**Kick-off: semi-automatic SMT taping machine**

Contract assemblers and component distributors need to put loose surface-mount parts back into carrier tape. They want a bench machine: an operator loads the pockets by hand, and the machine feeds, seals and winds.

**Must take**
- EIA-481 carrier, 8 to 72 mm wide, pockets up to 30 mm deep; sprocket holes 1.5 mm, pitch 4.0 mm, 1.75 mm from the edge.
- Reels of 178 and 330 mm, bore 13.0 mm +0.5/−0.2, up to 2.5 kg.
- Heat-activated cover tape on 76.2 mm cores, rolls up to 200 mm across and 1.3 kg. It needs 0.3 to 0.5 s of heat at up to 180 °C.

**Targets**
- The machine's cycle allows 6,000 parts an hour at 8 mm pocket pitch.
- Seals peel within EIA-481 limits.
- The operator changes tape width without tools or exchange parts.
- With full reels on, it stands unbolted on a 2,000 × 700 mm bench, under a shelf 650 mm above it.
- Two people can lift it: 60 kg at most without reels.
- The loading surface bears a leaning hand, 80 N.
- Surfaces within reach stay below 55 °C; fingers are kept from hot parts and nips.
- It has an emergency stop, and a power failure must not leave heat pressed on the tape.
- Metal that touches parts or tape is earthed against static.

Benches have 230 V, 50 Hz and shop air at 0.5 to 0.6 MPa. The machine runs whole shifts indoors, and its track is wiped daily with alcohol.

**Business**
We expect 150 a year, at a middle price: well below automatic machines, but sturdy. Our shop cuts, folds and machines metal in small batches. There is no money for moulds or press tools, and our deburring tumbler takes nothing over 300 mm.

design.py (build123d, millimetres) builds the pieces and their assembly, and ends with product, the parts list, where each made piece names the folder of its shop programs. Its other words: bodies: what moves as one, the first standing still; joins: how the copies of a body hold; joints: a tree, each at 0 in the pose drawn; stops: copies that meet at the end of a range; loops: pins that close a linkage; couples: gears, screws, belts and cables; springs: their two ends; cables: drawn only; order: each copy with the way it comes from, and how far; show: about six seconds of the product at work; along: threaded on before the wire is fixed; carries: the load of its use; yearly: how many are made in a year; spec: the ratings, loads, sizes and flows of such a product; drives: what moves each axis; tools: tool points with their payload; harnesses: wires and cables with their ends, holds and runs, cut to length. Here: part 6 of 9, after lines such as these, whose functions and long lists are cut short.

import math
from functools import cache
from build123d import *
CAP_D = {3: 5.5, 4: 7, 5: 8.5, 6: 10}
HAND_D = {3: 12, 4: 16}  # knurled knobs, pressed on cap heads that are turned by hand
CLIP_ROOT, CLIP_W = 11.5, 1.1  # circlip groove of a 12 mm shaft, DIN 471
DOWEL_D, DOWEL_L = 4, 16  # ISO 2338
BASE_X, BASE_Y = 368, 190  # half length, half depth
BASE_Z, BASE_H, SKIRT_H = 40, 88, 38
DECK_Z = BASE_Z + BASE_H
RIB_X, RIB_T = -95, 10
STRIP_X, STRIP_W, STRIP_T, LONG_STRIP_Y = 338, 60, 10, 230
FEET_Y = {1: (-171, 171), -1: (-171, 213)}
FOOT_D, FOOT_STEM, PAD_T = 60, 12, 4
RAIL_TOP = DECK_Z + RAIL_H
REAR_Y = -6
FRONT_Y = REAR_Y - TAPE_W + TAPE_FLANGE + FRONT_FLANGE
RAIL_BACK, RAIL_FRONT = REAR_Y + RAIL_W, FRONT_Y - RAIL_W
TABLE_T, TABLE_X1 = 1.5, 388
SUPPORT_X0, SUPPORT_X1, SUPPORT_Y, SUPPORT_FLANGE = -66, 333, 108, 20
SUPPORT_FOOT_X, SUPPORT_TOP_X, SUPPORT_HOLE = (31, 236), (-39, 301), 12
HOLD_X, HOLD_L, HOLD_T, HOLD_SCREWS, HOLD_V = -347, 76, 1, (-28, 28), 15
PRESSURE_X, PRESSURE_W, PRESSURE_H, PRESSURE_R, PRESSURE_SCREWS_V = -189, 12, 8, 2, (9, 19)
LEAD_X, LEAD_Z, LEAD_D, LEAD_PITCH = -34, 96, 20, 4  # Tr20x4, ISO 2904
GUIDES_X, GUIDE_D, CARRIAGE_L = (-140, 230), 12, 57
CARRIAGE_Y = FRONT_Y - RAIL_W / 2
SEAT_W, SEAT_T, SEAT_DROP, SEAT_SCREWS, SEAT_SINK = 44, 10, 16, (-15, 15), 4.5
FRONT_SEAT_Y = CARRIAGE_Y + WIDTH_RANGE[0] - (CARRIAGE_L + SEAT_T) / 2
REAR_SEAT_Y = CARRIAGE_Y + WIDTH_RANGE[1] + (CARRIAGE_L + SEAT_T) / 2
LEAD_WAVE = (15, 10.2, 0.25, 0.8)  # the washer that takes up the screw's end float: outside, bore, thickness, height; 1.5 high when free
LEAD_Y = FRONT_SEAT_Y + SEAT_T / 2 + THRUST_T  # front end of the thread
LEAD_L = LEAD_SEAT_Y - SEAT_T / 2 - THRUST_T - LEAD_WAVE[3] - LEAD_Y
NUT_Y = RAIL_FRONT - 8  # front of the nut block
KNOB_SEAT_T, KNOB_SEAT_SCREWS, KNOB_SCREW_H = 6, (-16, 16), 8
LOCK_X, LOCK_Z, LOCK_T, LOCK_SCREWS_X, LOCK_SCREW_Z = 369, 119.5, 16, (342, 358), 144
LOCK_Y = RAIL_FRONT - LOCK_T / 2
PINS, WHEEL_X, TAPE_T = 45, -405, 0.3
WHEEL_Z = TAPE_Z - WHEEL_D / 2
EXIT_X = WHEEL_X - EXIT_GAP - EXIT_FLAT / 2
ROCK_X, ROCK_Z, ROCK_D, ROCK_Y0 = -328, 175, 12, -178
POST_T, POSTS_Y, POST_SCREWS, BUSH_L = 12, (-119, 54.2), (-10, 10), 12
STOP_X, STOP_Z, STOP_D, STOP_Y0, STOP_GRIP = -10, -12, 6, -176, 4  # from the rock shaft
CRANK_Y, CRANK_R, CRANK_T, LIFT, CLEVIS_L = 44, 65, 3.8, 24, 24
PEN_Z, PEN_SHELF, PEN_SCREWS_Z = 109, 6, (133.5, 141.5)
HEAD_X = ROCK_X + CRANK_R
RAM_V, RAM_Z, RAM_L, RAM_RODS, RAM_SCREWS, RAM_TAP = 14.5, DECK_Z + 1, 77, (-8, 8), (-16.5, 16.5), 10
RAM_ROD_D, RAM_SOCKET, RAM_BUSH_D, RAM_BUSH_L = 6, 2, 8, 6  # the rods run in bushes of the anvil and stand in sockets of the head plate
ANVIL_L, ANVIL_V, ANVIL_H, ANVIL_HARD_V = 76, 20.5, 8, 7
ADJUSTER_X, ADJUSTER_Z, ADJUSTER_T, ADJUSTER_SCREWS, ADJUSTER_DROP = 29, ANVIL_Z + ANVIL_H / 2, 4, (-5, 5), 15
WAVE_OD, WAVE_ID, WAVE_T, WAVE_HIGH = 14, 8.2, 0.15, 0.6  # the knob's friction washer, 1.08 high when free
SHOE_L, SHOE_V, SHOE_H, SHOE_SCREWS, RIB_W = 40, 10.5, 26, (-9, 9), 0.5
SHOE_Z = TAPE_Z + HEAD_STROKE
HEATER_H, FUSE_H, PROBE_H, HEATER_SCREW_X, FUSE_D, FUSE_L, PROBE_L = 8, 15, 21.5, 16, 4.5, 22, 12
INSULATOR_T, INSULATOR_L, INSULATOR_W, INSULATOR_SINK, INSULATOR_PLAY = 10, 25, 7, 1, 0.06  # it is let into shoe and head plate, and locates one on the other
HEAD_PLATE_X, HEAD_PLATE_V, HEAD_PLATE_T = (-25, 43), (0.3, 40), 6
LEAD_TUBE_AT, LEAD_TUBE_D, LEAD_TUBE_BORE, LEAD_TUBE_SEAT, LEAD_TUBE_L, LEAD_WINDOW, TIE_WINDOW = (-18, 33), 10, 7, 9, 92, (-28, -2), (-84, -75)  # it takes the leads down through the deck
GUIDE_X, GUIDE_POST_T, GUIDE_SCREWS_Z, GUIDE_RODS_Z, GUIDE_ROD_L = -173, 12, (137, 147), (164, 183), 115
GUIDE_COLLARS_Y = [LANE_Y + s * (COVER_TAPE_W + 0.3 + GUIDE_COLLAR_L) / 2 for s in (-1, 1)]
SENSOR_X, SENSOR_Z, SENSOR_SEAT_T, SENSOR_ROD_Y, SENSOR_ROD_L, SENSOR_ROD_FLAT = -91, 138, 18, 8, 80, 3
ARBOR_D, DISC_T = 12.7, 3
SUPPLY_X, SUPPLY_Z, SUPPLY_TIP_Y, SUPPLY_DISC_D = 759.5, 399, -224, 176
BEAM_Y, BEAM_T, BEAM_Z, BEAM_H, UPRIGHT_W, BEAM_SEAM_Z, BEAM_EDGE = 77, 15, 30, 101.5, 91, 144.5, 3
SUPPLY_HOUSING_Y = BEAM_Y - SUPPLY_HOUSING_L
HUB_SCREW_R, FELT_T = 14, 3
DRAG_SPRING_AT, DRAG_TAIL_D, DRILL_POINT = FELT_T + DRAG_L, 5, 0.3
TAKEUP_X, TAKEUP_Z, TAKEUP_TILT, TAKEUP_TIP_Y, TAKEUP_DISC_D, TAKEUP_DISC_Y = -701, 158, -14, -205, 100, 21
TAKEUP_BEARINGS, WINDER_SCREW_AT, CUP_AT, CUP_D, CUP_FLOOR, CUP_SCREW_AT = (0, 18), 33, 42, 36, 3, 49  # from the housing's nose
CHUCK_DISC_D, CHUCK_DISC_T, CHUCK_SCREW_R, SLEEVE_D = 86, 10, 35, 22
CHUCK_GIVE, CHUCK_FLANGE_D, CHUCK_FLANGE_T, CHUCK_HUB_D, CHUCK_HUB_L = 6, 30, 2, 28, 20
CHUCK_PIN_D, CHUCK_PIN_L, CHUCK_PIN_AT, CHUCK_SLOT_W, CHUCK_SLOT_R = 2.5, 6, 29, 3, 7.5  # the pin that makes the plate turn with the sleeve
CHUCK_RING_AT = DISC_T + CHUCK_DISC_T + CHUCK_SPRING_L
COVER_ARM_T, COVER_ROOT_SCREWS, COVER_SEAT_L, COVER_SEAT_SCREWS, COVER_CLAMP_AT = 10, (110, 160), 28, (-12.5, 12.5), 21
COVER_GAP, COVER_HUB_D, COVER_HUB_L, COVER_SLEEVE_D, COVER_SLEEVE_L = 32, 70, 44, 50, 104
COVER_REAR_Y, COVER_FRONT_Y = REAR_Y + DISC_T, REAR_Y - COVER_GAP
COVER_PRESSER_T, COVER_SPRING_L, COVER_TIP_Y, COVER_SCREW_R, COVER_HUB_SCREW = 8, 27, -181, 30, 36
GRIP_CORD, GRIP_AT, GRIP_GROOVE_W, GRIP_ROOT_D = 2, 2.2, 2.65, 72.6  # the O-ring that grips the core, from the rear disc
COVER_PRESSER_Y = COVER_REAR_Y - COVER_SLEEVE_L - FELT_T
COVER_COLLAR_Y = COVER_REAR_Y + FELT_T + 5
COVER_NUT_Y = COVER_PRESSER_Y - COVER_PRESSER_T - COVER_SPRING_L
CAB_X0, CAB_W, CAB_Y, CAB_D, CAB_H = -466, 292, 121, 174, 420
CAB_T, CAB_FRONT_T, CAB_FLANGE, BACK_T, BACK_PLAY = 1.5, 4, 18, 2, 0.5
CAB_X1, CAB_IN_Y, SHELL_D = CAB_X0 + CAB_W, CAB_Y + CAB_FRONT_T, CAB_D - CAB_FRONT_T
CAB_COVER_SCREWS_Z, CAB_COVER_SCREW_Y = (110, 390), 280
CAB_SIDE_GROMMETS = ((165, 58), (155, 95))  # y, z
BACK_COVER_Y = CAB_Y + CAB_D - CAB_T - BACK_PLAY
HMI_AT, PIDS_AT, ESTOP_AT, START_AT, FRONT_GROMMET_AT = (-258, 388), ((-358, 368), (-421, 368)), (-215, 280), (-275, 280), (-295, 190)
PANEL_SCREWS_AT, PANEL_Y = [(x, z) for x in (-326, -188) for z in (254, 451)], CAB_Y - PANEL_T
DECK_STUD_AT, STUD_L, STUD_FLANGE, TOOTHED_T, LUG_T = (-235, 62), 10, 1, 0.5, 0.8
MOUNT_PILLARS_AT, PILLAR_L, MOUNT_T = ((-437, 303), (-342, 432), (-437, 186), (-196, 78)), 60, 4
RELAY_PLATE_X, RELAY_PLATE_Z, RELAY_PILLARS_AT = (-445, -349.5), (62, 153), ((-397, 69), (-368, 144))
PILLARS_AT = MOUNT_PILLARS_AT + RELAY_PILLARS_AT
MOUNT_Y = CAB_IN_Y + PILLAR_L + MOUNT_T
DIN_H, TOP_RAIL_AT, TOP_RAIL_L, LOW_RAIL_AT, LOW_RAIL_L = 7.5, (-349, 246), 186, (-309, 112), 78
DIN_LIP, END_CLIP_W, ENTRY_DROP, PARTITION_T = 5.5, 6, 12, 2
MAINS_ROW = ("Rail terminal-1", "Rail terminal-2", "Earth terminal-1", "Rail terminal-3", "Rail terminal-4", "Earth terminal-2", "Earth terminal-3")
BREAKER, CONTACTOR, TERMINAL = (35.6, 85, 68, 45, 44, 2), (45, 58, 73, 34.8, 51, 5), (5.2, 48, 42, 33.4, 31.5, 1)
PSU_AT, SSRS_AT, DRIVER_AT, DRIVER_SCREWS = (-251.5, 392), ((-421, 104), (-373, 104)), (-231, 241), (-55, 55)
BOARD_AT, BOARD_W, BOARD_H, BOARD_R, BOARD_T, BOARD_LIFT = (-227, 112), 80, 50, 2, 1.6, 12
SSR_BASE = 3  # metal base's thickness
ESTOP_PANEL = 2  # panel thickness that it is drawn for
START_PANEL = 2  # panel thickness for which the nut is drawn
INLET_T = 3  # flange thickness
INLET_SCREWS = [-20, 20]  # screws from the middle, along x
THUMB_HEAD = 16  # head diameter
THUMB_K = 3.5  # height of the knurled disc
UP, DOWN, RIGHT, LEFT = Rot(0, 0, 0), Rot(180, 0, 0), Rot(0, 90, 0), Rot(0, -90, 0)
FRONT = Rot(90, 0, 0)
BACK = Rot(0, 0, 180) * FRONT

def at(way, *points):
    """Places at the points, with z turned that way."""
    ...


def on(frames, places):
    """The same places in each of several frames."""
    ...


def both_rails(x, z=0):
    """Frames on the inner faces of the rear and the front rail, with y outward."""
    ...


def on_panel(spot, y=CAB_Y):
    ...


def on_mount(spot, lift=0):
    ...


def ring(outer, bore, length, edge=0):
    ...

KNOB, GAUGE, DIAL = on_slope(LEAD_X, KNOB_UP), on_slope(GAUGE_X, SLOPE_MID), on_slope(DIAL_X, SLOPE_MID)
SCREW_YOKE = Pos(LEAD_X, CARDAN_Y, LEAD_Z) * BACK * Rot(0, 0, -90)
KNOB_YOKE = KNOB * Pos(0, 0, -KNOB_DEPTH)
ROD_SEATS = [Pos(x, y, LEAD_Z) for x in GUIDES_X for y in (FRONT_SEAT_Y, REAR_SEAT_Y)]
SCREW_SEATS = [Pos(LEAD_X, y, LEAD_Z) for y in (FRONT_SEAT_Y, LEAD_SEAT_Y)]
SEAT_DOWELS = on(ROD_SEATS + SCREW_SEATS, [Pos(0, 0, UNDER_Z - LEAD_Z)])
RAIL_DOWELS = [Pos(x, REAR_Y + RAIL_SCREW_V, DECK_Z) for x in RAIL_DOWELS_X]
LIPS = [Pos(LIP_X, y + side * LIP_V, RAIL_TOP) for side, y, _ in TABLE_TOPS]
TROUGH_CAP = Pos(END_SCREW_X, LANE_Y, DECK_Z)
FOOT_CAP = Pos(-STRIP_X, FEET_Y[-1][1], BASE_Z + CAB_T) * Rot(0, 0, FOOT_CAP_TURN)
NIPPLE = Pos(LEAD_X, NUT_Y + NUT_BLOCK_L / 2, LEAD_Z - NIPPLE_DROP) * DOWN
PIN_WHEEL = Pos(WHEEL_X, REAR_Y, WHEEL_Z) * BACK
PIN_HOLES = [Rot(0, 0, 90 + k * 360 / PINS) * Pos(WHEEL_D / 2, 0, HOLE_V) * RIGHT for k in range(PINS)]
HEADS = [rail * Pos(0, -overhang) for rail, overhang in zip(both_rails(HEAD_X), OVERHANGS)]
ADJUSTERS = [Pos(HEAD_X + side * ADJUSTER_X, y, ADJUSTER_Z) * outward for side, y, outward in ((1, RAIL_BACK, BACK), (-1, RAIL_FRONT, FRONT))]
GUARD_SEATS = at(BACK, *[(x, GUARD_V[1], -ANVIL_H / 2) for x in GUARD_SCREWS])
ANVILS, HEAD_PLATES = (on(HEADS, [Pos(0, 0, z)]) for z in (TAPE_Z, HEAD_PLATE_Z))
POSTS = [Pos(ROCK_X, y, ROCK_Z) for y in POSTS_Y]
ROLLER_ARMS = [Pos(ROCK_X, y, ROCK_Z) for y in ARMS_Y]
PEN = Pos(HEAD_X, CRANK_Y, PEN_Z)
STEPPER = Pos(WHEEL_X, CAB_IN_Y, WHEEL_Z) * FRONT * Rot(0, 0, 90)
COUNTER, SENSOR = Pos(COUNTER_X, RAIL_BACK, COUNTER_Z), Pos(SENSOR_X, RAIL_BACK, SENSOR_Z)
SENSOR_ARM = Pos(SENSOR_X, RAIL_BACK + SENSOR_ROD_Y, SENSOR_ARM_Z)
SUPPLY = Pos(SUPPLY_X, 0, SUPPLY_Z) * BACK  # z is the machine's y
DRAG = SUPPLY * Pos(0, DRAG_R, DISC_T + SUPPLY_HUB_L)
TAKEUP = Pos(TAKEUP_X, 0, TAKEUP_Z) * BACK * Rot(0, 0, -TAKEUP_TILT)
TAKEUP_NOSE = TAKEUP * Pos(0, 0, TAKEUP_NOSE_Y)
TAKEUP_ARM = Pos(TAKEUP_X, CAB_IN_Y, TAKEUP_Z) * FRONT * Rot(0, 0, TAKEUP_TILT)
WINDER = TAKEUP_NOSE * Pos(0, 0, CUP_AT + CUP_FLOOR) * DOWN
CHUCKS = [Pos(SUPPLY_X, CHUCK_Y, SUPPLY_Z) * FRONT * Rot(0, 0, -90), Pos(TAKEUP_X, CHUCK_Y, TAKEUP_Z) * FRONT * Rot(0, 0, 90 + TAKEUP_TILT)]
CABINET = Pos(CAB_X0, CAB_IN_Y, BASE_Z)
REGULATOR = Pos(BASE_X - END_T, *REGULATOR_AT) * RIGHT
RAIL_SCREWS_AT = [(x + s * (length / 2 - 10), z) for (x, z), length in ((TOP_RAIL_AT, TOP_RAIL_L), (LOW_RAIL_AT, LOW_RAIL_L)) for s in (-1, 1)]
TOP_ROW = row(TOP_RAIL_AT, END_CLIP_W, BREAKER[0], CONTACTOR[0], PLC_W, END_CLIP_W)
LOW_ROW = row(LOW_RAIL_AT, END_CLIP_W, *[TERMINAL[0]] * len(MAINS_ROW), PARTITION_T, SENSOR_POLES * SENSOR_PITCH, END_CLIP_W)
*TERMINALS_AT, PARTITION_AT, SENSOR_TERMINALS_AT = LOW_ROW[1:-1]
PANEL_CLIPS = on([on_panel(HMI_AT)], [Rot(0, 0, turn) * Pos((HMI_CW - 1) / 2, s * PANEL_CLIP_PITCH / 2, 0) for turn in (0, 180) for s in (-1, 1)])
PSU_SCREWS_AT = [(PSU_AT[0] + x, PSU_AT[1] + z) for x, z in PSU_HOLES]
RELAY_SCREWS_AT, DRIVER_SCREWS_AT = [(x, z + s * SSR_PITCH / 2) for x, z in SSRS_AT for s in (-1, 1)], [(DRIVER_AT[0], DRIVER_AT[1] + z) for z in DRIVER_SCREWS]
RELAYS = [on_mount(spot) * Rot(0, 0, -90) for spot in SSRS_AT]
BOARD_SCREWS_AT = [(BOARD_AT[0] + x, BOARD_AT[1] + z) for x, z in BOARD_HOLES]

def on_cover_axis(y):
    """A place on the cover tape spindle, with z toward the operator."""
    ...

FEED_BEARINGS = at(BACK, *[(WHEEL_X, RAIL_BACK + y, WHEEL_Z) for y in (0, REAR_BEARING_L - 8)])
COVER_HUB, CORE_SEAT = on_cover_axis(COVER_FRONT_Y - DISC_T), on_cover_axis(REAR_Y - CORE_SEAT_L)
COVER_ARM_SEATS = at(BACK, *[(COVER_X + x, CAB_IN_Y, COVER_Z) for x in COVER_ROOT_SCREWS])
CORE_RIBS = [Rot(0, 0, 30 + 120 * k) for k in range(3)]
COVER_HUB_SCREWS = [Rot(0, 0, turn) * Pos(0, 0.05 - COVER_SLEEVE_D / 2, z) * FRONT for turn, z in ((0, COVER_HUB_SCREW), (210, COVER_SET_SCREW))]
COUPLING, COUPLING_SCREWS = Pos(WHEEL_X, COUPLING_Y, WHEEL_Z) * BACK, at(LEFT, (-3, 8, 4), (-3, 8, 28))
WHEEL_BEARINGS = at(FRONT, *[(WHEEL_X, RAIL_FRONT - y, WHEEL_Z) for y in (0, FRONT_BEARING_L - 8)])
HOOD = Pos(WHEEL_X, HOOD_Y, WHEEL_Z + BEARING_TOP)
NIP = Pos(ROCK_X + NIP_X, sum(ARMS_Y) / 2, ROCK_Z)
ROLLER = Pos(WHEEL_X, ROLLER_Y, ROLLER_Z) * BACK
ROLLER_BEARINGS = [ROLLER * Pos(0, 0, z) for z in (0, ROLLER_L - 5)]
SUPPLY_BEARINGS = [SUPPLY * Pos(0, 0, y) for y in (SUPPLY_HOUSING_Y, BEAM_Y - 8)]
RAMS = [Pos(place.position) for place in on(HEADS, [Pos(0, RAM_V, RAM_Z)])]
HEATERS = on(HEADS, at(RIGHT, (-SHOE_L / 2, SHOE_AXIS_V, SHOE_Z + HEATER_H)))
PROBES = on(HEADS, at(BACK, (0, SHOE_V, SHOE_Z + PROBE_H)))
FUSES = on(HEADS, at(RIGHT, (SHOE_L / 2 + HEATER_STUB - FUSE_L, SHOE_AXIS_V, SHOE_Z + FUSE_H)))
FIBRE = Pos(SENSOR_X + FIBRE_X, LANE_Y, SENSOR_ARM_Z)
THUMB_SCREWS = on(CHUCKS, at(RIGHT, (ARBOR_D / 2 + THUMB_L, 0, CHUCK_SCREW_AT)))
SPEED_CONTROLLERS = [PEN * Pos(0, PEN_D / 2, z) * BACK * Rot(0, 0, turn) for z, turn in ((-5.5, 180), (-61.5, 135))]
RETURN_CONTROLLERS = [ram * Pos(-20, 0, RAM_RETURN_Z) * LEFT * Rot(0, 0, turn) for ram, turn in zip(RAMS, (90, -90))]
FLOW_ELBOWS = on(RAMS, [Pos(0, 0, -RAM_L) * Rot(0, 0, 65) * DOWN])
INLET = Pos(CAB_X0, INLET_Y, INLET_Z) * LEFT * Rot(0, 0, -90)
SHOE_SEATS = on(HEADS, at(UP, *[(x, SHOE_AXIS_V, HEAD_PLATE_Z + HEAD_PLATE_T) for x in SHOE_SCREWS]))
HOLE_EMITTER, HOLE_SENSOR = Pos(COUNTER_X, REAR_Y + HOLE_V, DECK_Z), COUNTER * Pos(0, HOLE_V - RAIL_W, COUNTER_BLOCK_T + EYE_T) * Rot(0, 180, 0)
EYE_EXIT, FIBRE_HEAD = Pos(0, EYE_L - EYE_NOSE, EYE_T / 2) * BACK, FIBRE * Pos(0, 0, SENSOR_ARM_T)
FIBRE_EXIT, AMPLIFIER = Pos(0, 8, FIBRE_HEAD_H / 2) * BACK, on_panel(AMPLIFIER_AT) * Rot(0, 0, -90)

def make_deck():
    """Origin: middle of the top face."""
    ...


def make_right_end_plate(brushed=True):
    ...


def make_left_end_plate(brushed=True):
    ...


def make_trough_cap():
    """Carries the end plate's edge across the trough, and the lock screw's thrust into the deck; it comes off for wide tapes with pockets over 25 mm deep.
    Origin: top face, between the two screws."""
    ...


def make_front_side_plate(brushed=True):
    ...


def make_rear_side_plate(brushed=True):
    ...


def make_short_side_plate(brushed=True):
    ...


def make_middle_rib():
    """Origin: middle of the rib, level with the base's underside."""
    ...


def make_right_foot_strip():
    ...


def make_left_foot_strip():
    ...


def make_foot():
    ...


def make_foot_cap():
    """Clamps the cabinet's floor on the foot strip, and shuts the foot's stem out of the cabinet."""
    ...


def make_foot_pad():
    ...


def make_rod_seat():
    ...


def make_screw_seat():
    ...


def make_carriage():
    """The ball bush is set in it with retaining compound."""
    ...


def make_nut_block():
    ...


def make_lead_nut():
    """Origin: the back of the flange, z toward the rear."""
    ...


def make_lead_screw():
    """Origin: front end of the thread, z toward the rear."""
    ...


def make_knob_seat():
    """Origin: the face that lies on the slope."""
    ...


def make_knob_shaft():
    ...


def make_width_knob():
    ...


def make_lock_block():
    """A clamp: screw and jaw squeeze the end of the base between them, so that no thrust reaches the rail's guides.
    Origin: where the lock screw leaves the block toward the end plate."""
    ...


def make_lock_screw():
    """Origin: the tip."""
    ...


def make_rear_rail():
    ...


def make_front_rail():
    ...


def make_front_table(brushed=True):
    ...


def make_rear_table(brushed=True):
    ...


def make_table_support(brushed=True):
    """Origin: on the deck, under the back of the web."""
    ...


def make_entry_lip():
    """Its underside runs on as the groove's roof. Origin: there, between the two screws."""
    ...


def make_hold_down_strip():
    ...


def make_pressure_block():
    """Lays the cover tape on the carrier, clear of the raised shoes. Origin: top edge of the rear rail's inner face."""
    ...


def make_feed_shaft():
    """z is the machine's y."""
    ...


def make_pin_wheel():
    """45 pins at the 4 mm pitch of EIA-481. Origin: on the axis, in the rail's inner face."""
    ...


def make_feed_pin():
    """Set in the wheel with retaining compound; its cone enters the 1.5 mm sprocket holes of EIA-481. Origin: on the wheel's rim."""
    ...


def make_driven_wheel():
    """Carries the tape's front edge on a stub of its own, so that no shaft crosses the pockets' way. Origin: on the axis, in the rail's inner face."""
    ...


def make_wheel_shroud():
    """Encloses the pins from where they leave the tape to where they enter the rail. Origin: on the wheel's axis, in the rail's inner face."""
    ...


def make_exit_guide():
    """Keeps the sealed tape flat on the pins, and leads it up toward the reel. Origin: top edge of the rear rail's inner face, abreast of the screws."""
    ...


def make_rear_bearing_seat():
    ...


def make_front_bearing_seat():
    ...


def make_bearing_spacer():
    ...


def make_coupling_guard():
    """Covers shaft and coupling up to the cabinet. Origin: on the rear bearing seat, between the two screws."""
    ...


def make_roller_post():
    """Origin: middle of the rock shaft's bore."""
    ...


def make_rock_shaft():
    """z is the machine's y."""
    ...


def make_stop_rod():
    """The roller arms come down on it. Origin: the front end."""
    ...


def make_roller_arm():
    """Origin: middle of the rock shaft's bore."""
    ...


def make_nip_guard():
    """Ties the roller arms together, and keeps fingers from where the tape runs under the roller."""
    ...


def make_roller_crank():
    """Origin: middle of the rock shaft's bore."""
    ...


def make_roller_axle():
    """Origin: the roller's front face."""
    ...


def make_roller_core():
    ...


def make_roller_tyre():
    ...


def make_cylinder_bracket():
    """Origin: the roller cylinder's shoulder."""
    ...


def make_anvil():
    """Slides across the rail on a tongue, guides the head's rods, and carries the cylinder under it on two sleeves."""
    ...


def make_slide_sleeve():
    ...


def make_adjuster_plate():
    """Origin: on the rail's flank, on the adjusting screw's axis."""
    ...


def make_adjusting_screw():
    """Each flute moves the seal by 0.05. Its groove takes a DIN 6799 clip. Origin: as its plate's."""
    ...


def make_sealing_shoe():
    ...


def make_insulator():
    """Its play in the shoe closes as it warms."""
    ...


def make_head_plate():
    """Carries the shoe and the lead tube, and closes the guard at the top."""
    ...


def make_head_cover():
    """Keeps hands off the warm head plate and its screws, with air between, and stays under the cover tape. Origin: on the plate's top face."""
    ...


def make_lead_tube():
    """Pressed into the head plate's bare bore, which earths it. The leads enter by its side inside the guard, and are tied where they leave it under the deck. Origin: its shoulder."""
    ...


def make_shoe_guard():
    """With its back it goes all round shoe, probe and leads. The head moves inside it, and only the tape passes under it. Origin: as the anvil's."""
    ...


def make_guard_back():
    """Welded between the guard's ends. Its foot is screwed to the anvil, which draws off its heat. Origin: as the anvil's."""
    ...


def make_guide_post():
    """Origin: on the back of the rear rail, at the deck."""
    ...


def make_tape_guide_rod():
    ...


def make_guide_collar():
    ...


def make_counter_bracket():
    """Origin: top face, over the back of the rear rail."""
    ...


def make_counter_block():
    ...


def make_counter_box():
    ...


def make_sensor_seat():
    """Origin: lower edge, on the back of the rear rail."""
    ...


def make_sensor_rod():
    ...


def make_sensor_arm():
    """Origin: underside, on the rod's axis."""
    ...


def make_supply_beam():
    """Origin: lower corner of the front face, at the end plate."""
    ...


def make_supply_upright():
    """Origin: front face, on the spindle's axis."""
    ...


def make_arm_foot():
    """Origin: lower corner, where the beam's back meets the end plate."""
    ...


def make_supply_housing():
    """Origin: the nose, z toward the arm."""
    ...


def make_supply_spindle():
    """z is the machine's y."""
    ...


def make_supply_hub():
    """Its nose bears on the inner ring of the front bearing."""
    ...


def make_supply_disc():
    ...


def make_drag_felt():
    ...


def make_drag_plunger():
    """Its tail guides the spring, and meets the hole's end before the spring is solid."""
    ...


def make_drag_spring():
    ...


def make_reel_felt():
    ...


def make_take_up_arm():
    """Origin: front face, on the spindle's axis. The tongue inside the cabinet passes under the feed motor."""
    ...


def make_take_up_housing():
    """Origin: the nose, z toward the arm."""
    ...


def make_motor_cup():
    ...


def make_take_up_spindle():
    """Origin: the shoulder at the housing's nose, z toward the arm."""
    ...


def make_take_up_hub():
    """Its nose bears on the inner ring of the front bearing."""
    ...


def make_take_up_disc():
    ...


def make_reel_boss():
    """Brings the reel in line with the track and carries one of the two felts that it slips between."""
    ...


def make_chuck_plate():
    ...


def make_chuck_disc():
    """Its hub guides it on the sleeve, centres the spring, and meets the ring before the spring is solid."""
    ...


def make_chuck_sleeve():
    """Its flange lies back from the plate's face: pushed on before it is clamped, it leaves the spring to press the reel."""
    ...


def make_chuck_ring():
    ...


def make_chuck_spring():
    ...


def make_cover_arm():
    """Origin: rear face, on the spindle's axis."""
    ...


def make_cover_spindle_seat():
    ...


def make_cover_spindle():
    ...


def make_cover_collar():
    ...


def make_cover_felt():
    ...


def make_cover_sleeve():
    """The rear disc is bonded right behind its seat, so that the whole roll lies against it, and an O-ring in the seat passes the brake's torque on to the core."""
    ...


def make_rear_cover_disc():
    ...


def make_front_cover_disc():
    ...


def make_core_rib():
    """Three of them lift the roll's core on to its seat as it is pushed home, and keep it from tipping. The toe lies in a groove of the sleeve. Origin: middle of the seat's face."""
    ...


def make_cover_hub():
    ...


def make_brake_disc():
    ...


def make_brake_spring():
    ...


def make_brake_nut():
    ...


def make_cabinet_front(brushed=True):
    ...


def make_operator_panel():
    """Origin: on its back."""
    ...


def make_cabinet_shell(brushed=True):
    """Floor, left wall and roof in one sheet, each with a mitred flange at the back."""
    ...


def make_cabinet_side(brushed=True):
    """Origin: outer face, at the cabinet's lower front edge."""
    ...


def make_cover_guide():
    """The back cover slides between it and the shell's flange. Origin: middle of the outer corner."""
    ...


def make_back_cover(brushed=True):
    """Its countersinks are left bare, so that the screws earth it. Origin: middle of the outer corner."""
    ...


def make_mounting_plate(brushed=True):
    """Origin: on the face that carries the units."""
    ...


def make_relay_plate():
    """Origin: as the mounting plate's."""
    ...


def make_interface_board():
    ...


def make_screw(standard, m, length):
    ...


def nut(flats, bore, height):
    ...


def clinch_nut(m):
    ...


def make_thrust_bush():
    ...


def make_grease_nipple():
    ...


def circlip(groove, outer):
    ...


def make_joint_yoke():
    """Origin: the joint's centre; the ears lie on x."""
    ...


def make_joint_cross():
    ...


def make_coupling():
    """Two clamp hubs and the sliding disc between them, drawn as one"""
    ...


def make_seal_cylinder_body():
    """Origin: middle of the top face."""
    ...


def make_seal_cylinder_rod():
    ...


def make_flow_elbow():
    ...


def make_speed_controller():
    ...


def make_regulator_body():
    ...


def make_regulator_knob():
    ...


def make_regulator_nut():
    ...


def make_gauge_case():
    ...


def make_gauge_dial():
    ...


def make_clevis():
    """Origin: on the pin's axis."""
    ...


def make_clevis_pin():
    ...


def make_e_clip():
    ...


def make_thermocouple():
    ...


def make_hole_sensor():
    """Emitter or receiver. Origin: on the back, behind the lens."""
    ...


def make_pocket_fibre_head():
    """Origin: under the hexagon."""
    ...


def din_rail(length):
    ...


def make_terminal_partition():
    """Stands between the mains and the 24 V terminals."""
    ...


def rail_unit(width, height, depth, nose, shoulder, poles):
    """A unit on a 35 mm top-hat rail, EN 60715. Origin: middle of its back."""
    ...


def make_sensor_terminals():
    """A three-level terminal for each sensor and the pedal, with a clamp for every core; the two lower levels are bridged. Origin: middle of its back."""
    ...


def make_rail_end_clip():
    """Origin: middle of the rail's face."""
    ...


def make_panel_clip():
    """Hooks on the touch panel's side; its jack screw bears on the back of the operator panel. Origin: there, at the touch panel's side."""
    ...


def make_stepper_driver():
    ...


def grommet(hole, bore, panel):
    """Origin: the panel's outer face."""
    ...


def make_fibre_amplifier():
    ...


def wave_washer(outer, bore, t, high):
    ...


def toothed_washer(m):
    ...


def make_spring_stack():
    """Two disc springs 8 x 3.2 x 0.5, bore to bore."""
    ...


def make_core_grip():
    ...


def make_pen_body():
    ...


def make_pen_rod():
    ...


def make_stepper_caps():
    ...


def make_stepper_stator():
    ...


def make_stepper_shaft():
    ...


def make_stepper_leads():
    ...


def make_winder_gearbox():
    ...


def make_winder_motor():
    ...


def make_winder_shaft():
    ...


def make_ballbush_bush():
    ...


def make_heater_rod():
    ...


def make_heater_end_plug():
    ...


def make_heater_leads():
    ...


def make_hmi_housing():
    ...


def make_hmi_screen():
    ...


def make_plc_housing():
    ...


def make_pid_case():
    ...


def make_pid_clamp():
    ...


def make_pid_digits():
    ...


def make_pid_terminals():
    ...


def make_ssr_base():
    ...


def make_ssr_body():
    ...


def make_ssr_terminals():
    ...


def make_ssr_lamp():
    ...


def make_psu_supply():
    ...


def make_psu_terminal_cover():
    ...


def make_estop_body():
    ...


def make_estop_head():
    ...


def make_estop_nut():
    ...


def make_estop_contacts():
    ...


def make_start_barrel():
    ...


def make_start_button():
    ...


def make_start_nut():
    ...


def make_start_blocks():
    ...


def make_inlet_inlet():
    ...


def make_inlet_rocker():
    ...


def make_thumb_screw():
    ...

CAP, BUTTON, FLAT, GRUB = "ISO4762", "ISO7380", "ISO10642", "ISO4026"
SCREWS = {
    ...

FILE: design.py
    "Jack screw": (BUTTON, 4, 20, on(PANEL_CLIPS, at(DOWN, (5, 0, -20)))),
    "Inlet screw": (FLAT, 3, 8, on([INLET], at(UP, *[(x, 0, INLET_T + 0.2) for x in INLET_SCREWS]))),
    "Pillar screw": (BUTTON, 4, 10, [on_panel(spot) for spot in PILLARS_AT]),
    "Mounting plate screw": (BUTTON, 4, 10, [on_mount(spot) for spot in MOUNT_PILLARS_AT]),
    "Relay plate screw": (BUTTON, 4, 10, [on_mount(spot) for spot in RELAY_PILLARS_AT]),
    "Mounting rail screw": (BUTTON, 4, 6, [on_mount(spot, 1) for spot in RAIL_SCREWS_AT]),
    "Unit screw": (CAP, 4, 8, [on_mount(spot, SSR_BASE) for spot in DRIVER_SCREWS_AT]),
    "Relay screw": (CAP, 4, 8, [on_mount(spot, SSR_BASE) for spot in RELAY_SCREWS_AT]),
    "Panel screw": (BUTTON, 4, 10, [on_panel(spot, PANEL_Y - TOOTHED_T) for spot in PANEL_SCREWS_AT]),
    "Power supply screw": (BUTTON, 3, 6, [on_panel(spot, MOUNT_Y - MOUNT_T - 0.5) for spot in PSU_SCREWS_AT]),
    "Board pillar screw": (BUTTON, 3, 8, [on_panel(spot, MOUNT_Y - MOUNT_T) for spot in BOARD_SCREWS_AT]),
    "Board screw": (BUTTON, 3, 6, [on_mount(spot, BOARD_LIFT + BOARD_T) for spot in BOARD_SCREWS_AT]),
}
# Screws that turn, shake or hold a setting for good have thread lock; those through the insulators are stainless, to keep the heat in the shoes
LOCKED = ("Rod set screw", "Joint set screw", "Knob set screw", "Wheel set screw", "Nip guard screw", "Stop rod set screw", "Arm set screw", "Axle set screw", "Cylinder screw",
          "Head plate screw", "Head clip screw", "Head cover screw", "Supply disc screw", "Hub set screw", "Winder screw", "Cup set screw", "Winder set screw", "Reel boss screw",
          "Chuck plate screw", "Cover collar set screw", "Cover disc screw", "Core rib screw", "Feed motor screw")
SCREW_NOTES = {"Shoe screw": " A2 with high-temperature thread lock", "Shoe earth screw": " A2", "Foot set screw": " with brass tip"} | dict.fromkeys(LOCKED, " with thread lock")


def screws(name):
    standard, m, length, places = SCREWS[name]
    return [place * make_screw(standard, m, length) for place in places]


def copies(piece, places):
    return [place * piece for place in places]


if __name__ == "__main__":
    assembly = Compound(children=[
        Pos(0, 0, DECK_Z) * make_deck(),  # Deck-1
        Pos(BASE_X, 0, BASE_Z) * make_right_end_plate(),  # Right end plate-1
        Pos(-BASE_X, 0, BASE_Z) * make_left_end_plate(),  # Left end plate-1
        TROUGH_CAP * make_trough_cap(),  # Trough cap-1
        Pos(0, 0, BASE_Z) * make_front_side_plate(),  # Front side plate-1
        Pos(0, 0, BASE_Z) * make_rear_side_plate(),  # Rear side plate-1
        Pos(0, 0, BASE_Z) * make_short_side_plate(),  # Short side plate-1
        Pos(RIB_X, 0, BASE_Z) * make_middle_rib(),  # Middle rib-1
        Pos(STRIP_X, 0, BASE_Z) * make_right_foot_strip(),  # Right foot strip-1
        Pos(-STRIP_X, 0, BASE_Z) * make_left_foot_strip(),  # Left foot strip-1
        *copies(make_foot(), [Pos(s * STRIP_X, y, PAD_T) for s in (1, -1) for y in FEET_Y[s]]),  # Foot
        *copies(make_foot_pad(), [Pos(s * STRIP_X, y, 0) for s in (1, -1) for y in FEET_Y[s]]),  # Foot pad
        FOOT_CAP * make_foot_cap(),  # Foot cap-1
        *screws("Foot cap screw"),  # Foot cap screw
        *screws("Foot set screw"),  # Foot set screw
        *copies(make_rod_seat(), ROD_SEATS),  # Rod seat
        *copies(make_screw_seat(), SCREW_SEATS),  # Screw seat
        *copies(ring(GUIDE_D - 0.01, 0, REAR_SEAT_Y - FRONT_SEAT_Y + SEAT_T, 0.8), at(BACK, *[(x, FRONT_SEAT_Y - SEAT_T / 2, LEAD_Z) for x in GUIDES_X])),  # Guide rod
        *copies(make_carriage(), [Pos(x, CARRIAGE_Y, LEAD_Z) for x in GUIDES_X]),  # Carriage
        *copies(make_ballbush_bush(), at(BACK, *[(x, CARRIAGE_Y - CARRIAGE_L / 2, LEAD_Z) for x in GUIDES_X])),  # Ball bush
        Pos(LEAD_X, CARRIAGE_Y, LEAD_Z) * make_nut_block(),  # Nut block-1
        Pos(LEAD_X, NUT_Y, LEAD_Z) * BACK * make_lead_nut(),  # Lead nut-1
        Pos(LEAD_X, LEAD_Y, LEAD_Z) * BACK * make_lead_screw(),  # Lead screw-1
        NIPPLE * make_grease_nipple(),  # Grease nipple-1
        *copies(ring(DOWEL_D, 0, DOWEL_L, 0.4), on(SEAT_DOWELS, [Pos(0, 0, -DOWEL_L / 2)])),  # Seat dowel
        *copies(ring(DOWEL_D, 0, DOWEL_L, 0.4), on(RAIL_DOWELS, [Pos(0, 0, -DOWEL_L / 2)])),  # Rail dowel
        *copies(make_thrust_bush(), [SCREW_SEATS[0] * Pos(0, SEAT_T / 2, 0) * BACK, SCREW_SEATS[1] * Pos(0, -SEAT_T / 2, 0) * FRONT]),  # Thrust bush
        Pos(LEAD_X, LEAD_Y + LEAD_L, LEAD_Z) * BACK * wave_washer(*LEAD_WAVE),  # Lead screw washer-1
        *copies(make_joint_yoke(), [SCREW_YOKE, KNOB_YOKE]),  # Joint yoke
        SCREW_YOKE * make_joint_cross(),  # Joint cross-1
        KNOB * make_knob_seat(),  # Knob seat-1
        KNOB * make_knob_shaft(),  # Knob shaft-1
        KNOB * Pos(0, 0, KNOB_SEAT_T + 0.2) * make_width_knob(),  # Width knob-1
        Pos(LOCK_X, LOCK_Y, LOCK_Z) * make_lock_block(),  # Lock block-1
        Pos(BASE_X, LOCK_Y, LOCK_Z) * RIGHT * make_lock_screw(),  # Lock screw-1
        Pos(0, REAR_Y, RAIL_TOP) * make_rear_rail(),  # Rear rail-1
        Pos(0, FRONT_Y, RAIL_TOP) * make_front_rail(),  # Front rail-1
        Pos(0, REAR_Y, RAIL_TOP) * make_rear_table(),  # Rear table-1
        Pos(0, FRONT_Y, RAIL_TOP) * make_front_table(),  # Front table-1
        Pos(0, SUPPORT_Y, DECK_Z) * make_table_support(),  # Table support-1
        *copies(clinch_nut(4), at(DOWN, *[(x, SUPPORT_Y + SUPPORT_HOLE, RAIL_TOP - TABLE_T) for x in SUPPORT_TOP_X])),  # Support nut
        *copies(make_entry_lip(), LIPS),  # Entry lip
        *copies(make_hold_down_strip(), both_rails(HOLD_X, RAIL_TOP)),  # Hold-down strip
        Pos(PRESSURE_X, REAR_Y, RAIL_TOP) * make_pressure_block(),  # Pressure block-1
        Pos(WHEEL_X, 0, WHEEL_Z) * BACK * make_feed_shaft(),  # Feed shaft-1
        FEED_BEARINGS[1] * Pos(0, 0, 8.05) * circlip(CLIP_ROOT, 14.4),  # Feed circlip-1
        PIN_WHEEL * make_pin_wheel(),  # Pin wheel-1
        Pos(WHEEL_X, REAR_Y, WHEEL_Z) * make_wheel_shroud(),  # Wheel shroud-1
        Pos(EXIT_X, REAR_Y, RAIL_TOP) * make_exit_guide(),  # Exit guide-1
        *copies(make_feed_pin(), on([PIN_WHEEL], PIN_HOLES)),  # Feed pin
        Pos(WHEEL_X, FRONT_Y, WHEEL_Z) * FRONT * make_driven_wheel(),  # Driven wheel-1
        Pos(WHEEL_X, RAIL_BACK, WHEEL_Z) * BACK * make_rear_bearing_seat(),  # Rear bearing seat-1
        Pos(WHEEL_X, RAIL_FRONT, WHEEL_Z) * FRONT * make_front_bearing_seat(),  # Front bearing seat-1
        FEED_BEARINGS[0] * Pos(0, 0, 8) * make_bearing_spacer(),  # Bearing spacer-1
        *copies(ring(28, 17.2, 8, 0.3), FEED_BEARINGS),  # Feed bearing outer
        *copies(ring(17.1, 12, 8), FEED_BEARINGS),  # Feed bearing inner
        *copies(ring(28, 17.2, 8, 0.3), WHEEL_BEARINGS),  # Wheel bearing outer
        *copies(ring(17.1, 12, 8), WHEEL_BEARINGS),  # Wheel bearing inner
        WHEEL_BEARINGS[1] * Pos(0, 0, 8.05) * circlip(CLIP_ROOT, 14.4),  # Wheel circlip-1
        COUPLING * make_coupling(),  # Coupling-1
        HOOD * make_coupling_guard(),  # Coupling guard-1
        STEPPER * make_stepper_caps(),  # Feed motor caps-1
        STEPPER * make_stepper_stator(),  # Feed motor stator-1
        STEPPER * make_stepper_shaft(),  # Feed motor shaft-1
        STEPPER * make_stepper_leads(),  # Feed motor leads-1
        *copies(make_roller_post(), POSTS),  # Roller post
        *copies(ring(16, 12, BUSH_L, 0.3), on(POSTS, at(BACK, (0, -BUSH_L / 2, 0)))),  # Post bush
        Pos(ROCK_X, 0, ROCK_Z) * BACK * make_rock_shaft(),  # Rock shaft-1
        POSTS[1] * Pos(0, POST_T / 2 + 0.25, 0) * BACK * circlip(CLIP_ROOT, 14.4),  # Rock circlip-1
        Pos(ROCK_X + STOP_X, STOP_Y0, ROCK_Z + STOP_Z) * BACK * make_stop_rod(),  # Stop rod-1
        *copies(make_roller_arm(), ROLLER_ARMS),  # Roller arm
        NIP * make_nip_guard(),  # Nip guard-1
        Pos(ROCK_X, CRANK_Y, ROCK_Z) * make_roller_crank(),  # Roller crank-1
        ROLLER * make_roller_axle(),  # Roller axle-1
        ROLLER * make_roller_core(),  # Roller core-1
        ROLLER * make_roller_tyre(),  # Roller tyre-1

        *copies(ring(16, 10.7, 5, 0.3), ROLLER_BEARINGS),  # Roller bearing outer
        *copies(ring(10.6, 8, 5), ROLLER_BEARINGS),  # Roller bearing inner
        PEN * make_cylinder_bracket(),  # Cylinder bracket-1
        PEN * make_pen_body(),  # Roller cylinder body-1
        PEN * Pos(0, 0, LIFT) * make_pen_rod(),  # Roller cylinder rod-1
        PEN * Pos(0, 0, PEN_SHELF) * nut(18, 12, 6),  # Roller cylinder nut-1
        Pos(HEAD_X, CRANK_Y, ROCK_Z) * make_clevis(),  # Clevis-1
        Pos(HEAD_X, CRANK_Y, ROCK_Z) * BACK * make_clevis_pin(),  # Clevis pin-1
        Pos(HEAD_X, CRANK_Y - 4.05, ROCK_Z) * FRONT * make_e_clip(),  # Clevis clip-1
        Pos(HEAD_X, CRANK_Y, ROCK_Z - CLEVIS_L) * DOWN * nut(7, 4, 2),  # Clevis nut-1
        *copies(make_speed_controller(), SPEED_CONTROLLERS),  # Speed controller
        *copies(make_speed_controller(), RETURN_CONTROLLERS),  # Return controller
        *copies(make_seal_cylinder_body(), RAMS),  # Seal cylinder body
        *copies(make_seal_cylinder_rod(), on(RAMS, [Pos(x, 0, 0) for x in RAM_RODS])),  # Seal cylinder rod
        *copies(make_flow_elbow(), FLOW_ELBOWS),  # Flow elbow
        *copies(make_anvil(), ANVILS),  # Anvil
        *copies(ring(RAM_BUSH_D, RAM_ROD_D, RAM_BUSH_L, 0.2), on(ANVILS, [Pos(x, RAM_V, -(ANVIL_H + RAM_BUSH_L) / 2) for x in RAM_RODS])),  # Anvil bush
        *copies(make_slide_sleeve(), on(RAMS, [Pos(x, 0, 0) for x in RAM_SCREWS])),  # Slide sleeve
        *copies(make_adjuster_plate(), ADJUSTERS),  # Adjuster plate
        *copies(make_adjusting_screw(), ADJUSTERS),  # Adjusting screw
        *copies(wave_washer(WAVE_OD, WAVE_ID, WAVE_T, WAVE_HIGH), on(ADJUSTERS, [Pos(0, 0, ADJUSTER_T)])),  # Wave washer
        *copies(make_e_clip(), on(ADJUSTERS, [Rot(0, 180, 0)])),  # Adjuster clip
        *copies(make_sealing_shoe(), on(HEADS, [Pos(0, 0, SHOE_Z)])),  # Sealing shoe
        *copies(make_insulator(), on(HEADS, [Pos(0, 0, SHOE_Z + SHOE_H - INSULATOR_SINK)])),  # Insulator
        *copies(make_spring_stack(), SHOE_SEATS),  # Shoe spring washer
        *copies(make_head_plate(), HEAD_PLATES),  # Head plate
        *copies(make_head_cover(), on(HEAD_PLATES, [Pos(0, 0, HEAD_PLATE_T)])),  # Head cover
        *copies(make_lead_tube(), on(HEAD_PLATES, [Pos(*LEAD_TUBE_AT)])),  # Lead tube
        *copies(make_shoe_guard(), ANVILS),  # Shoe guard
        *copies(make_guard_back(), ANVILS),  # Guard back
        *copies(toothed_washer(3), on(ANVILS, GUARD_SEATS)),  # Guard washer
        *copies(make_heater_rod(), HEATERS),  # Heater rod
        *copies(make_heater_end_plug(), HEATERS),  # Heater end plug
        *copies(make_heater_leads(), HEATERS),  # Heater leads
        *copies(ring(FUSE_D - 0.05, 0, FUSE_L, 0.5), FUSES),  # Thermal fuse
        *copies(make_thermocouple(), PROBES),  # Thermocouple
        Pos(GUIDE_X, RAIL_BACK, DECK_Z) * make_guide_post(),  # Guide post-1
        *copies(make_tape_guide_rod(), at(FRONT, *[(GUIDE_X, RAIL_BACK + GUIDE_POST_T, z) for z in GUIDE_RODS_Z])),  # Tape guide rod
        *copies(make_guide_collar(), at(BACK, *[(GUIDE_X, y, GUIDE_RODS_Z[1]) for y in GUIDE_COLLARS_Y])),  # Guide collar
        *copies(ring(HAND_D[3], CAP_D[3], 3, 0.4), SCREWS["Collar set screw"][3]),  # Collar knob
        COUNTER * make_counter_bracket(),  # Counter bracket-1
        COUNTER * make_counter_block(),  # Counter block-1
        COUNTER * make_counter_box(),  # Counter box-1
        HOLE_SENSOR * make_hole_sensor(),  # Hole sensor-1
        HOLE_EMITTER * make_hole_sensor(),  # Hole emitter-1
        SENSOR * make_sensor_seat(),  # Sensor seat-1
        SENSOR * Pos(0, SENSOR_ROD_Y, 0) * make_sensor_rod(),  # Sensor rod-1
        SENSOR_ARM * make_sensor_arm(),  # Sensor arm-1
        FIBRE_HEAD * make_pocket_fibre_head(),  # Pocket fibre head-1
        FIBRE * DOWN * ring(THUMB_HEAD, 4, THUMB_K, 0.4),  # Sensor nut-1
        Pos(BASE_X, BEAM_Y, BEAM_Z) * FRONT * make_supply_beam(),  # Supply beam-1
        Pos(SUPPLY_X, BEAM_Y, SUPPLY_Z) * FRONT * make_supply_upright(),  # Supply upright-1
        Pos(BASE_X, BEAM_Y + BEAM_T, BEAM_Z) * make_arm_foot(),  # Arm foot-1
        SUPPLY * Pos(0, 0, SUPPLY_HOUSING_Y) * make_supply_housing(),  # Supply housing-1
        *copies(ring(28, 17.2, 8, 0.3), SUPPLY_BEARINGS),  # Supply bearing outer
        *copies(ring(17.1, 12, 8), SUPPLY_BEARINGS),  # Supply bearing inner
        SUPPLY * make_supply_spindle(),  # Supply spindle-1
        SUPPLY * Pos(0, 0, BEAM_Y + 0.05) * circlip(CLIP_ROOT, 14.4),  # Supply circlip-1
        SUPPLY * Pos(0, 0, DISC_T) * make_supply_hub(),  # Supply hub-1
        SUPPLY * make_supply_disc(),  # Supply disc-1
        DRAG * make_drag_felt(),  # Drag felt-1
        DRAG * Pos(0, 0, FELT_T) * make_drag_plunger(),  # Drag plunger-1
        DRAG * Pos(0, 0, DRAG_SPRING_AT) * make_drag_spring(),  # Drag spring-1
        *copies(make_reel_felt(), [TAKEUP, CHUCKS[1] * DOWN]),  # Reel felt
        TAKEUP_ARM * make_take_up_arm(),  # Take-up arm-1
        TAKEUP_NOSE * make_take_up_housing(),  # Take-up housing-1
        *copies(ring(28, 17.2, 8, 0.3), [TAKEUP_NOSE * Pos(0, 0, z) for z in TAKEUP_BEARINGS]),  # Take-up bearing outer
        *copies(ring(17.1, 12, 8), [TAKEUP_NOSE * Pos(0, 0, z) for z in TAKEUP_BEARINGS]),  # Take-up bearing inner
        TAKEUP_NOSE * make_take_up_spindle(),  # Take-up spindle-1
        TAKEUP_NOSE * Pos(0, 0, TAKEUP_BEARINGS[1] + 8.05) * circlip(CLIP_ROOT, 14.4),  # Take-up circlip-1
        TAKEUP_NOSE * Pos(0, 0, CUP_AT) * make_motor_cup(),  # Motor cup-1
        WINDER * make_winder_gearbox(),  # Winder gearbox-1
        WINDER * make_winder_motor(),  # Winder motor-1
        WINDER * make_winder_shaft(),  # Winder shaft-1
        TAKEUP * Pos(0, 0, TAKEUP_DISC_Y + DISC_T) * make_take_up_hub(),  # Take-up hub-1
        TAKEUP * Pos(0, 0, TAKEUP_DISC_Y) * make_take_up_disc(),  # Take-up disc-1
        TAKEUP * Pos(0, 0, FELT_T) * make_reel_boss(),  # Reel boss-1
        *copies(make_chuck_plate(), CHUCKS),  # Chuck plate
        *copies(make_chuck_disc(), on(CHUCKS, [Pos(0, 0, DISC_T)])),  # Chuck disc
        *copies(make_chuck_sleeve(), CHUCKS),  # Chuck sleeve
        *copies(ring(CHUCK_PIN_D, 0, CHUCK_PIN_L, 0.3), on(CHUCKS, at(LEFT, (CHUCK_HUB_D / 2 - 0.1, 0, CHUCK_PIN_AT)))),  # Chuck pin
        *copies(make_chuck_spring(), on(CHUCKS, [Pos(0, 0, DISC_T + CHUCK_DISC_T)])),  # Chuck spring
        *copies(make_chuck_ring(), on(CHUCKS, [Pos(0, 0, CHUCK_RING_AT)])),  # Chuck ring
        *copies(make_thumb_screw(), THUMB_SCREWS),  # Thumb screw
        on_cover_axis(CAB_Y) * make_cover_arm(),  # Cover arm-1
        *copies(toothed_washer(5), COVER_ARM_SEATS),  # Cover arm washer
        on_cover_axis(CAB_Y - COVER_ARM_T) * make_cover_spindle_seat(),  # Cover spindle seat-1
        on_cover_axis(CAB_Y - COVER_ARM_T) * make_cover_spindle(),  # Cover spindle-1
        on_cover_axis(COVER_COLLAR_Y) * make_cover_collar(),  # Cover collar-1
        *copies(make_cover_felt(), [on_cover_axis(y + FELT_T) for y in (COVER_REAR_Y, COVER_PRESSER_Y)]),  # Cover felt
        on_cover_axis(COVER_REAR_Y) * make_cover_sleeve(),  # Cover sleeve-1
        *copies(ring(16, 12, BUSH_L, 0.3), [on_cover_axis(y) for y in (COVER_REAR_Y, COVER_REAR_Y - COVER_SLEEVE_L + BUSH_L)]),  # Cover bush
        on_cover_axis(REAR_Y + DISC_T) * make_rear_cover_disc(),  # Rear cover disc-1
        on_cover_axis(COVER_FRONT_Y) * make_front_cover_disc(),  # Front cover disc-1
        *copies(make_core_rib(), on([CORE_SEAT], CORE_RIBS)),  # Core rib
        on_cover_axis(REAR_Y - GRIP_AT) * make_core_grip(),  # Core grip-1
        COVER_HUB * make_cover_hub(),  # Cover hub-1
        *copies(ring(HAND_D[4], CAP_D[4], 4, 0.4), [COVER_HUB * place * Pos(0, 0, 12) for place in COVER_HUB_SCREWS]),  # Cover knob
        on_cover_axis(COVER_PRESSER_Y) * make_brake_disc(),  # Brake disc-1
        on_cover_axis(COVER_PRESSER_Y - COVER_PRESSER_T) * make_brake_spring(),  # Brake spring-1
        on_cover_axis(COVER_NUT_Y) * make_brake_nut(),  # Brake nut-1
        CABINET * make_cabinet_front(),  # Cabinet front-1
        CABINET * make_cabinet_shell(),  # Cabinet shell-1
        CABINET * Pos(CAB_W - BACK_T, 0, 0) * make_cabinet_side(),  # Cabinet side-1
        *copies(make_cover_guide(), [Pos(CAB_X0 + CAB_W / 2, BACK_COVER_Y - BACK_T - BACK_PLAY, z) * Rot(0, turn, 0) for z, turn in ((BASE_Z + CAB_T, 0), (BASE_Z + CAB_H - CAB_T, 180))]),  # Cover guide
        Pos(CAB_X1, BACK_COVER_Y, BASE_Z + CAB_H / 2) * make_back_cover(),  # Back cover-1
        *copies(clinch_nut(3), at(LEFT, *[(CAB_X1 - BACK_T - CAB_T, CAB_COVER_SCREW_Y, z) for z in CAB_COVER_SCREWS_Z])),  # Cover nut
        *copies(grommet(20, 11.5, CAB_T), at(RIGHT, *[(CAB_X1 - BACK_T, y, z) for y, z in CAB_SIDE_GROMMETS])),  # Side grommet
        on_panel(FRONT_GROMMET_AT) * grommet(20, 9, CAB_FRONT_T),  # Front grommet-1
        Pos(CAB_X0, CAB_Y, BASE_Z) * make_operator_panel(),  # Operator panel-1
        *copies(toothed_washer(4), [on_panel(spot, PANEL_Y) for spot in PANEL_SCREWS_AT]),  # Panel washer
        *screws("Panel screw"),  # Panel screw
        on_panel(HMI_AT, PANEL_Y) * make_hmi_housing(),  # Touch panel housing-1
        on_panel(HMI_AT, PANEL_Y) * make_hmi_screen(),  # Touch panel screen-1
        *copies(make_panel_clip(), PANEL_CLIPS),  # Panel clip
        *copies(make_pid_case(), [on_panel(spot) for spot in PIDS_AT]),  # Temperature controller case
        *copies(make_pid_clamp(), [on_panel(spot) for spot in PIDS_AT]),  # Temperature controller clamp
        *copies(make_pid_digits(), [on_panel(spot) for spot in PIDS_AT]),  # Temperature controller digits
        *copies(make_pid_terminals(), [on_panel(spot) for spot in PIDS_AT]),  # Temperature controller terminals
        on_panel(ESTOP_AT, PANEL_Y) * make_estop_body(),  # Emergency stop body-1
        on_panel(ESTOP_AT, PANEL_Y) * make_estop_head(),  # Emergency stop head-1
        on_panel(ESTOP_AT, CAB_Y - ESTOP_PANEL) * make_estop_nut(),  # Emergency stop nut-1
        on_panel(ESTOP_AT, PANEL_Y) * make_estop_contacts(),  # Emergency stop contacts-1
        on_panel(START_AT, PANEL_Y) * make_start_barrel(),  # Start barrel-1
        on_panel(START_AT, PANEL_Y) * make_start_button(),  # Start button-1
        on_panel(START_AT, CAB_Y - START_PANEL) * make_start_nut(),  # Start nut-1
        on_panel(START_AT, PANEL_Y) * make_start_blocks(),  # Start blocks-1
        INLET * make_inlet_inlet(),  # Mains inlet-1
        INLET * make_inlet_rocker(),  # Mains rocker-1
        *copies(clinch_nut(3), on([INLET], at(DOWN, *[(x, 0, -CAB_T) for x in INLET_SCREWS]))),  # Inlet nut
        *copies(nut(7, 4, PILLAR_L), [Pos(x, CAB_IN_Y, z) * BACK for x, z in PILLARS_AT]),  # Pillar
        Pos(CAB_X0, MOUNT_Y, BASE_Z) * make_mounting_plate(),  # Mounting plate-1
        Pos(CAB_X0, MOUNT_Y, BASE_Z) * make_relay_plate(),  # Relay plate-1
        *screws("Relay screw"),  # Relay screw
        *screws("Relay plate screw"),  # Relay plate screw
        on_mount(TOP_RAIL_AT) * din_rail(TOP_RAIL_L),  # Long mounting rail-1
        on_mount(LOW_RAIL_AT) * din_rail(LOW_RAIL_L),  # Short mounting rail-1
        on_mount(TOP_ROW[3], DIN_H) * make_plc_housing(),  # Logic controller-1
        on_mount(TOP_ROW[1], DIN_H - DIN_LIP) * rail_unit(*BREAKER),  # Circuit breaker-1
        on_mount(TOP_ROW[2], DIN_H - DIN_LIP) * rail_unit(*CONTACTOR),  # Contactor-1
        AMPLIFIER * make_fibre_amplifier(),  # Fibre amplifier-1
        *copies(rail_unit(*TERMINAL), [on_mount(spot, DIN_H - DIN_LIP) for spot, name in zip(TERMINALS_AT, MAINS_ROW) if "Rail" in name]),  # Rail terminal
        *copies(rail_unit(*TERMINAL), [on_mount(spot, DIN_H - DIN_LIP) for spot, name in zip(TERMINALS_AT, MAINS_ROW) if "Earth" in name]),  # Earth terminal
        on_mount(SENSOR_TERMINALS_AT, DIN_H - DIN_LIP) * make_sensor_terminals(),  # Sensor terminals-1
        on_mount(PARTITION_AT, DIN_H - DIN_LIP) * make_terminal_partition(),  # Terminal partition-1
        *copies(make_rail_end_clip(), [on_mount(spots[end], DIN_H) for spots in (TOP_ROW, LOW_ROW) for end in (0, -1)]),  # Rail end clip
        on_mount(PSU_AT) * make_psu_supply(),  # Power supply-1
        *copies(ring(7, 3.2, 0.5), [on_panel(spot, MOUNT_Y - MOUNT_T) for spot in PSU_SCREWS_AT]),  # Supply washer
        on_mount(PSU_AT) * make_psu_terminal_cover(),  # Power supply cover-1
        *copies(make_ssr_base(), RELAYS),  # Solid state relay base
        *copies(make_ssr_body(), RELAYS),  # Solid state relay body
        *copies(make_ssr_terminals(), RELAYS),  # Solid state relay terminals
        *copies(make_ssr_lamp(), RELAYS),  # Solid state relay lamp
        on_mount(DRIVER_AT) * make_stepper_driver(),  # Stepper driver-1
        *copies(nut(5.5, 3, BOARD_LIFT), [on_mount(spot) for spot in BOARD_SCREWS_AT]),  # Board pillar
        on_mount(BOARD_AT, BOARD_LIFT) * make_interface_board(),  # Interface board-1
        REGULATOR * make_regulator_body(),  # Regulator body-1
        REGULATOR * make_regulator_knob(),  # Regulator knob-1
        REGULATOR * make_regulator_nut(),  # Regulator nut-1
        GAUGE * make_gauge_case(),  # Gauge case-1
        GAUGE * make_gauge_dial(),  # Gauge dial-1
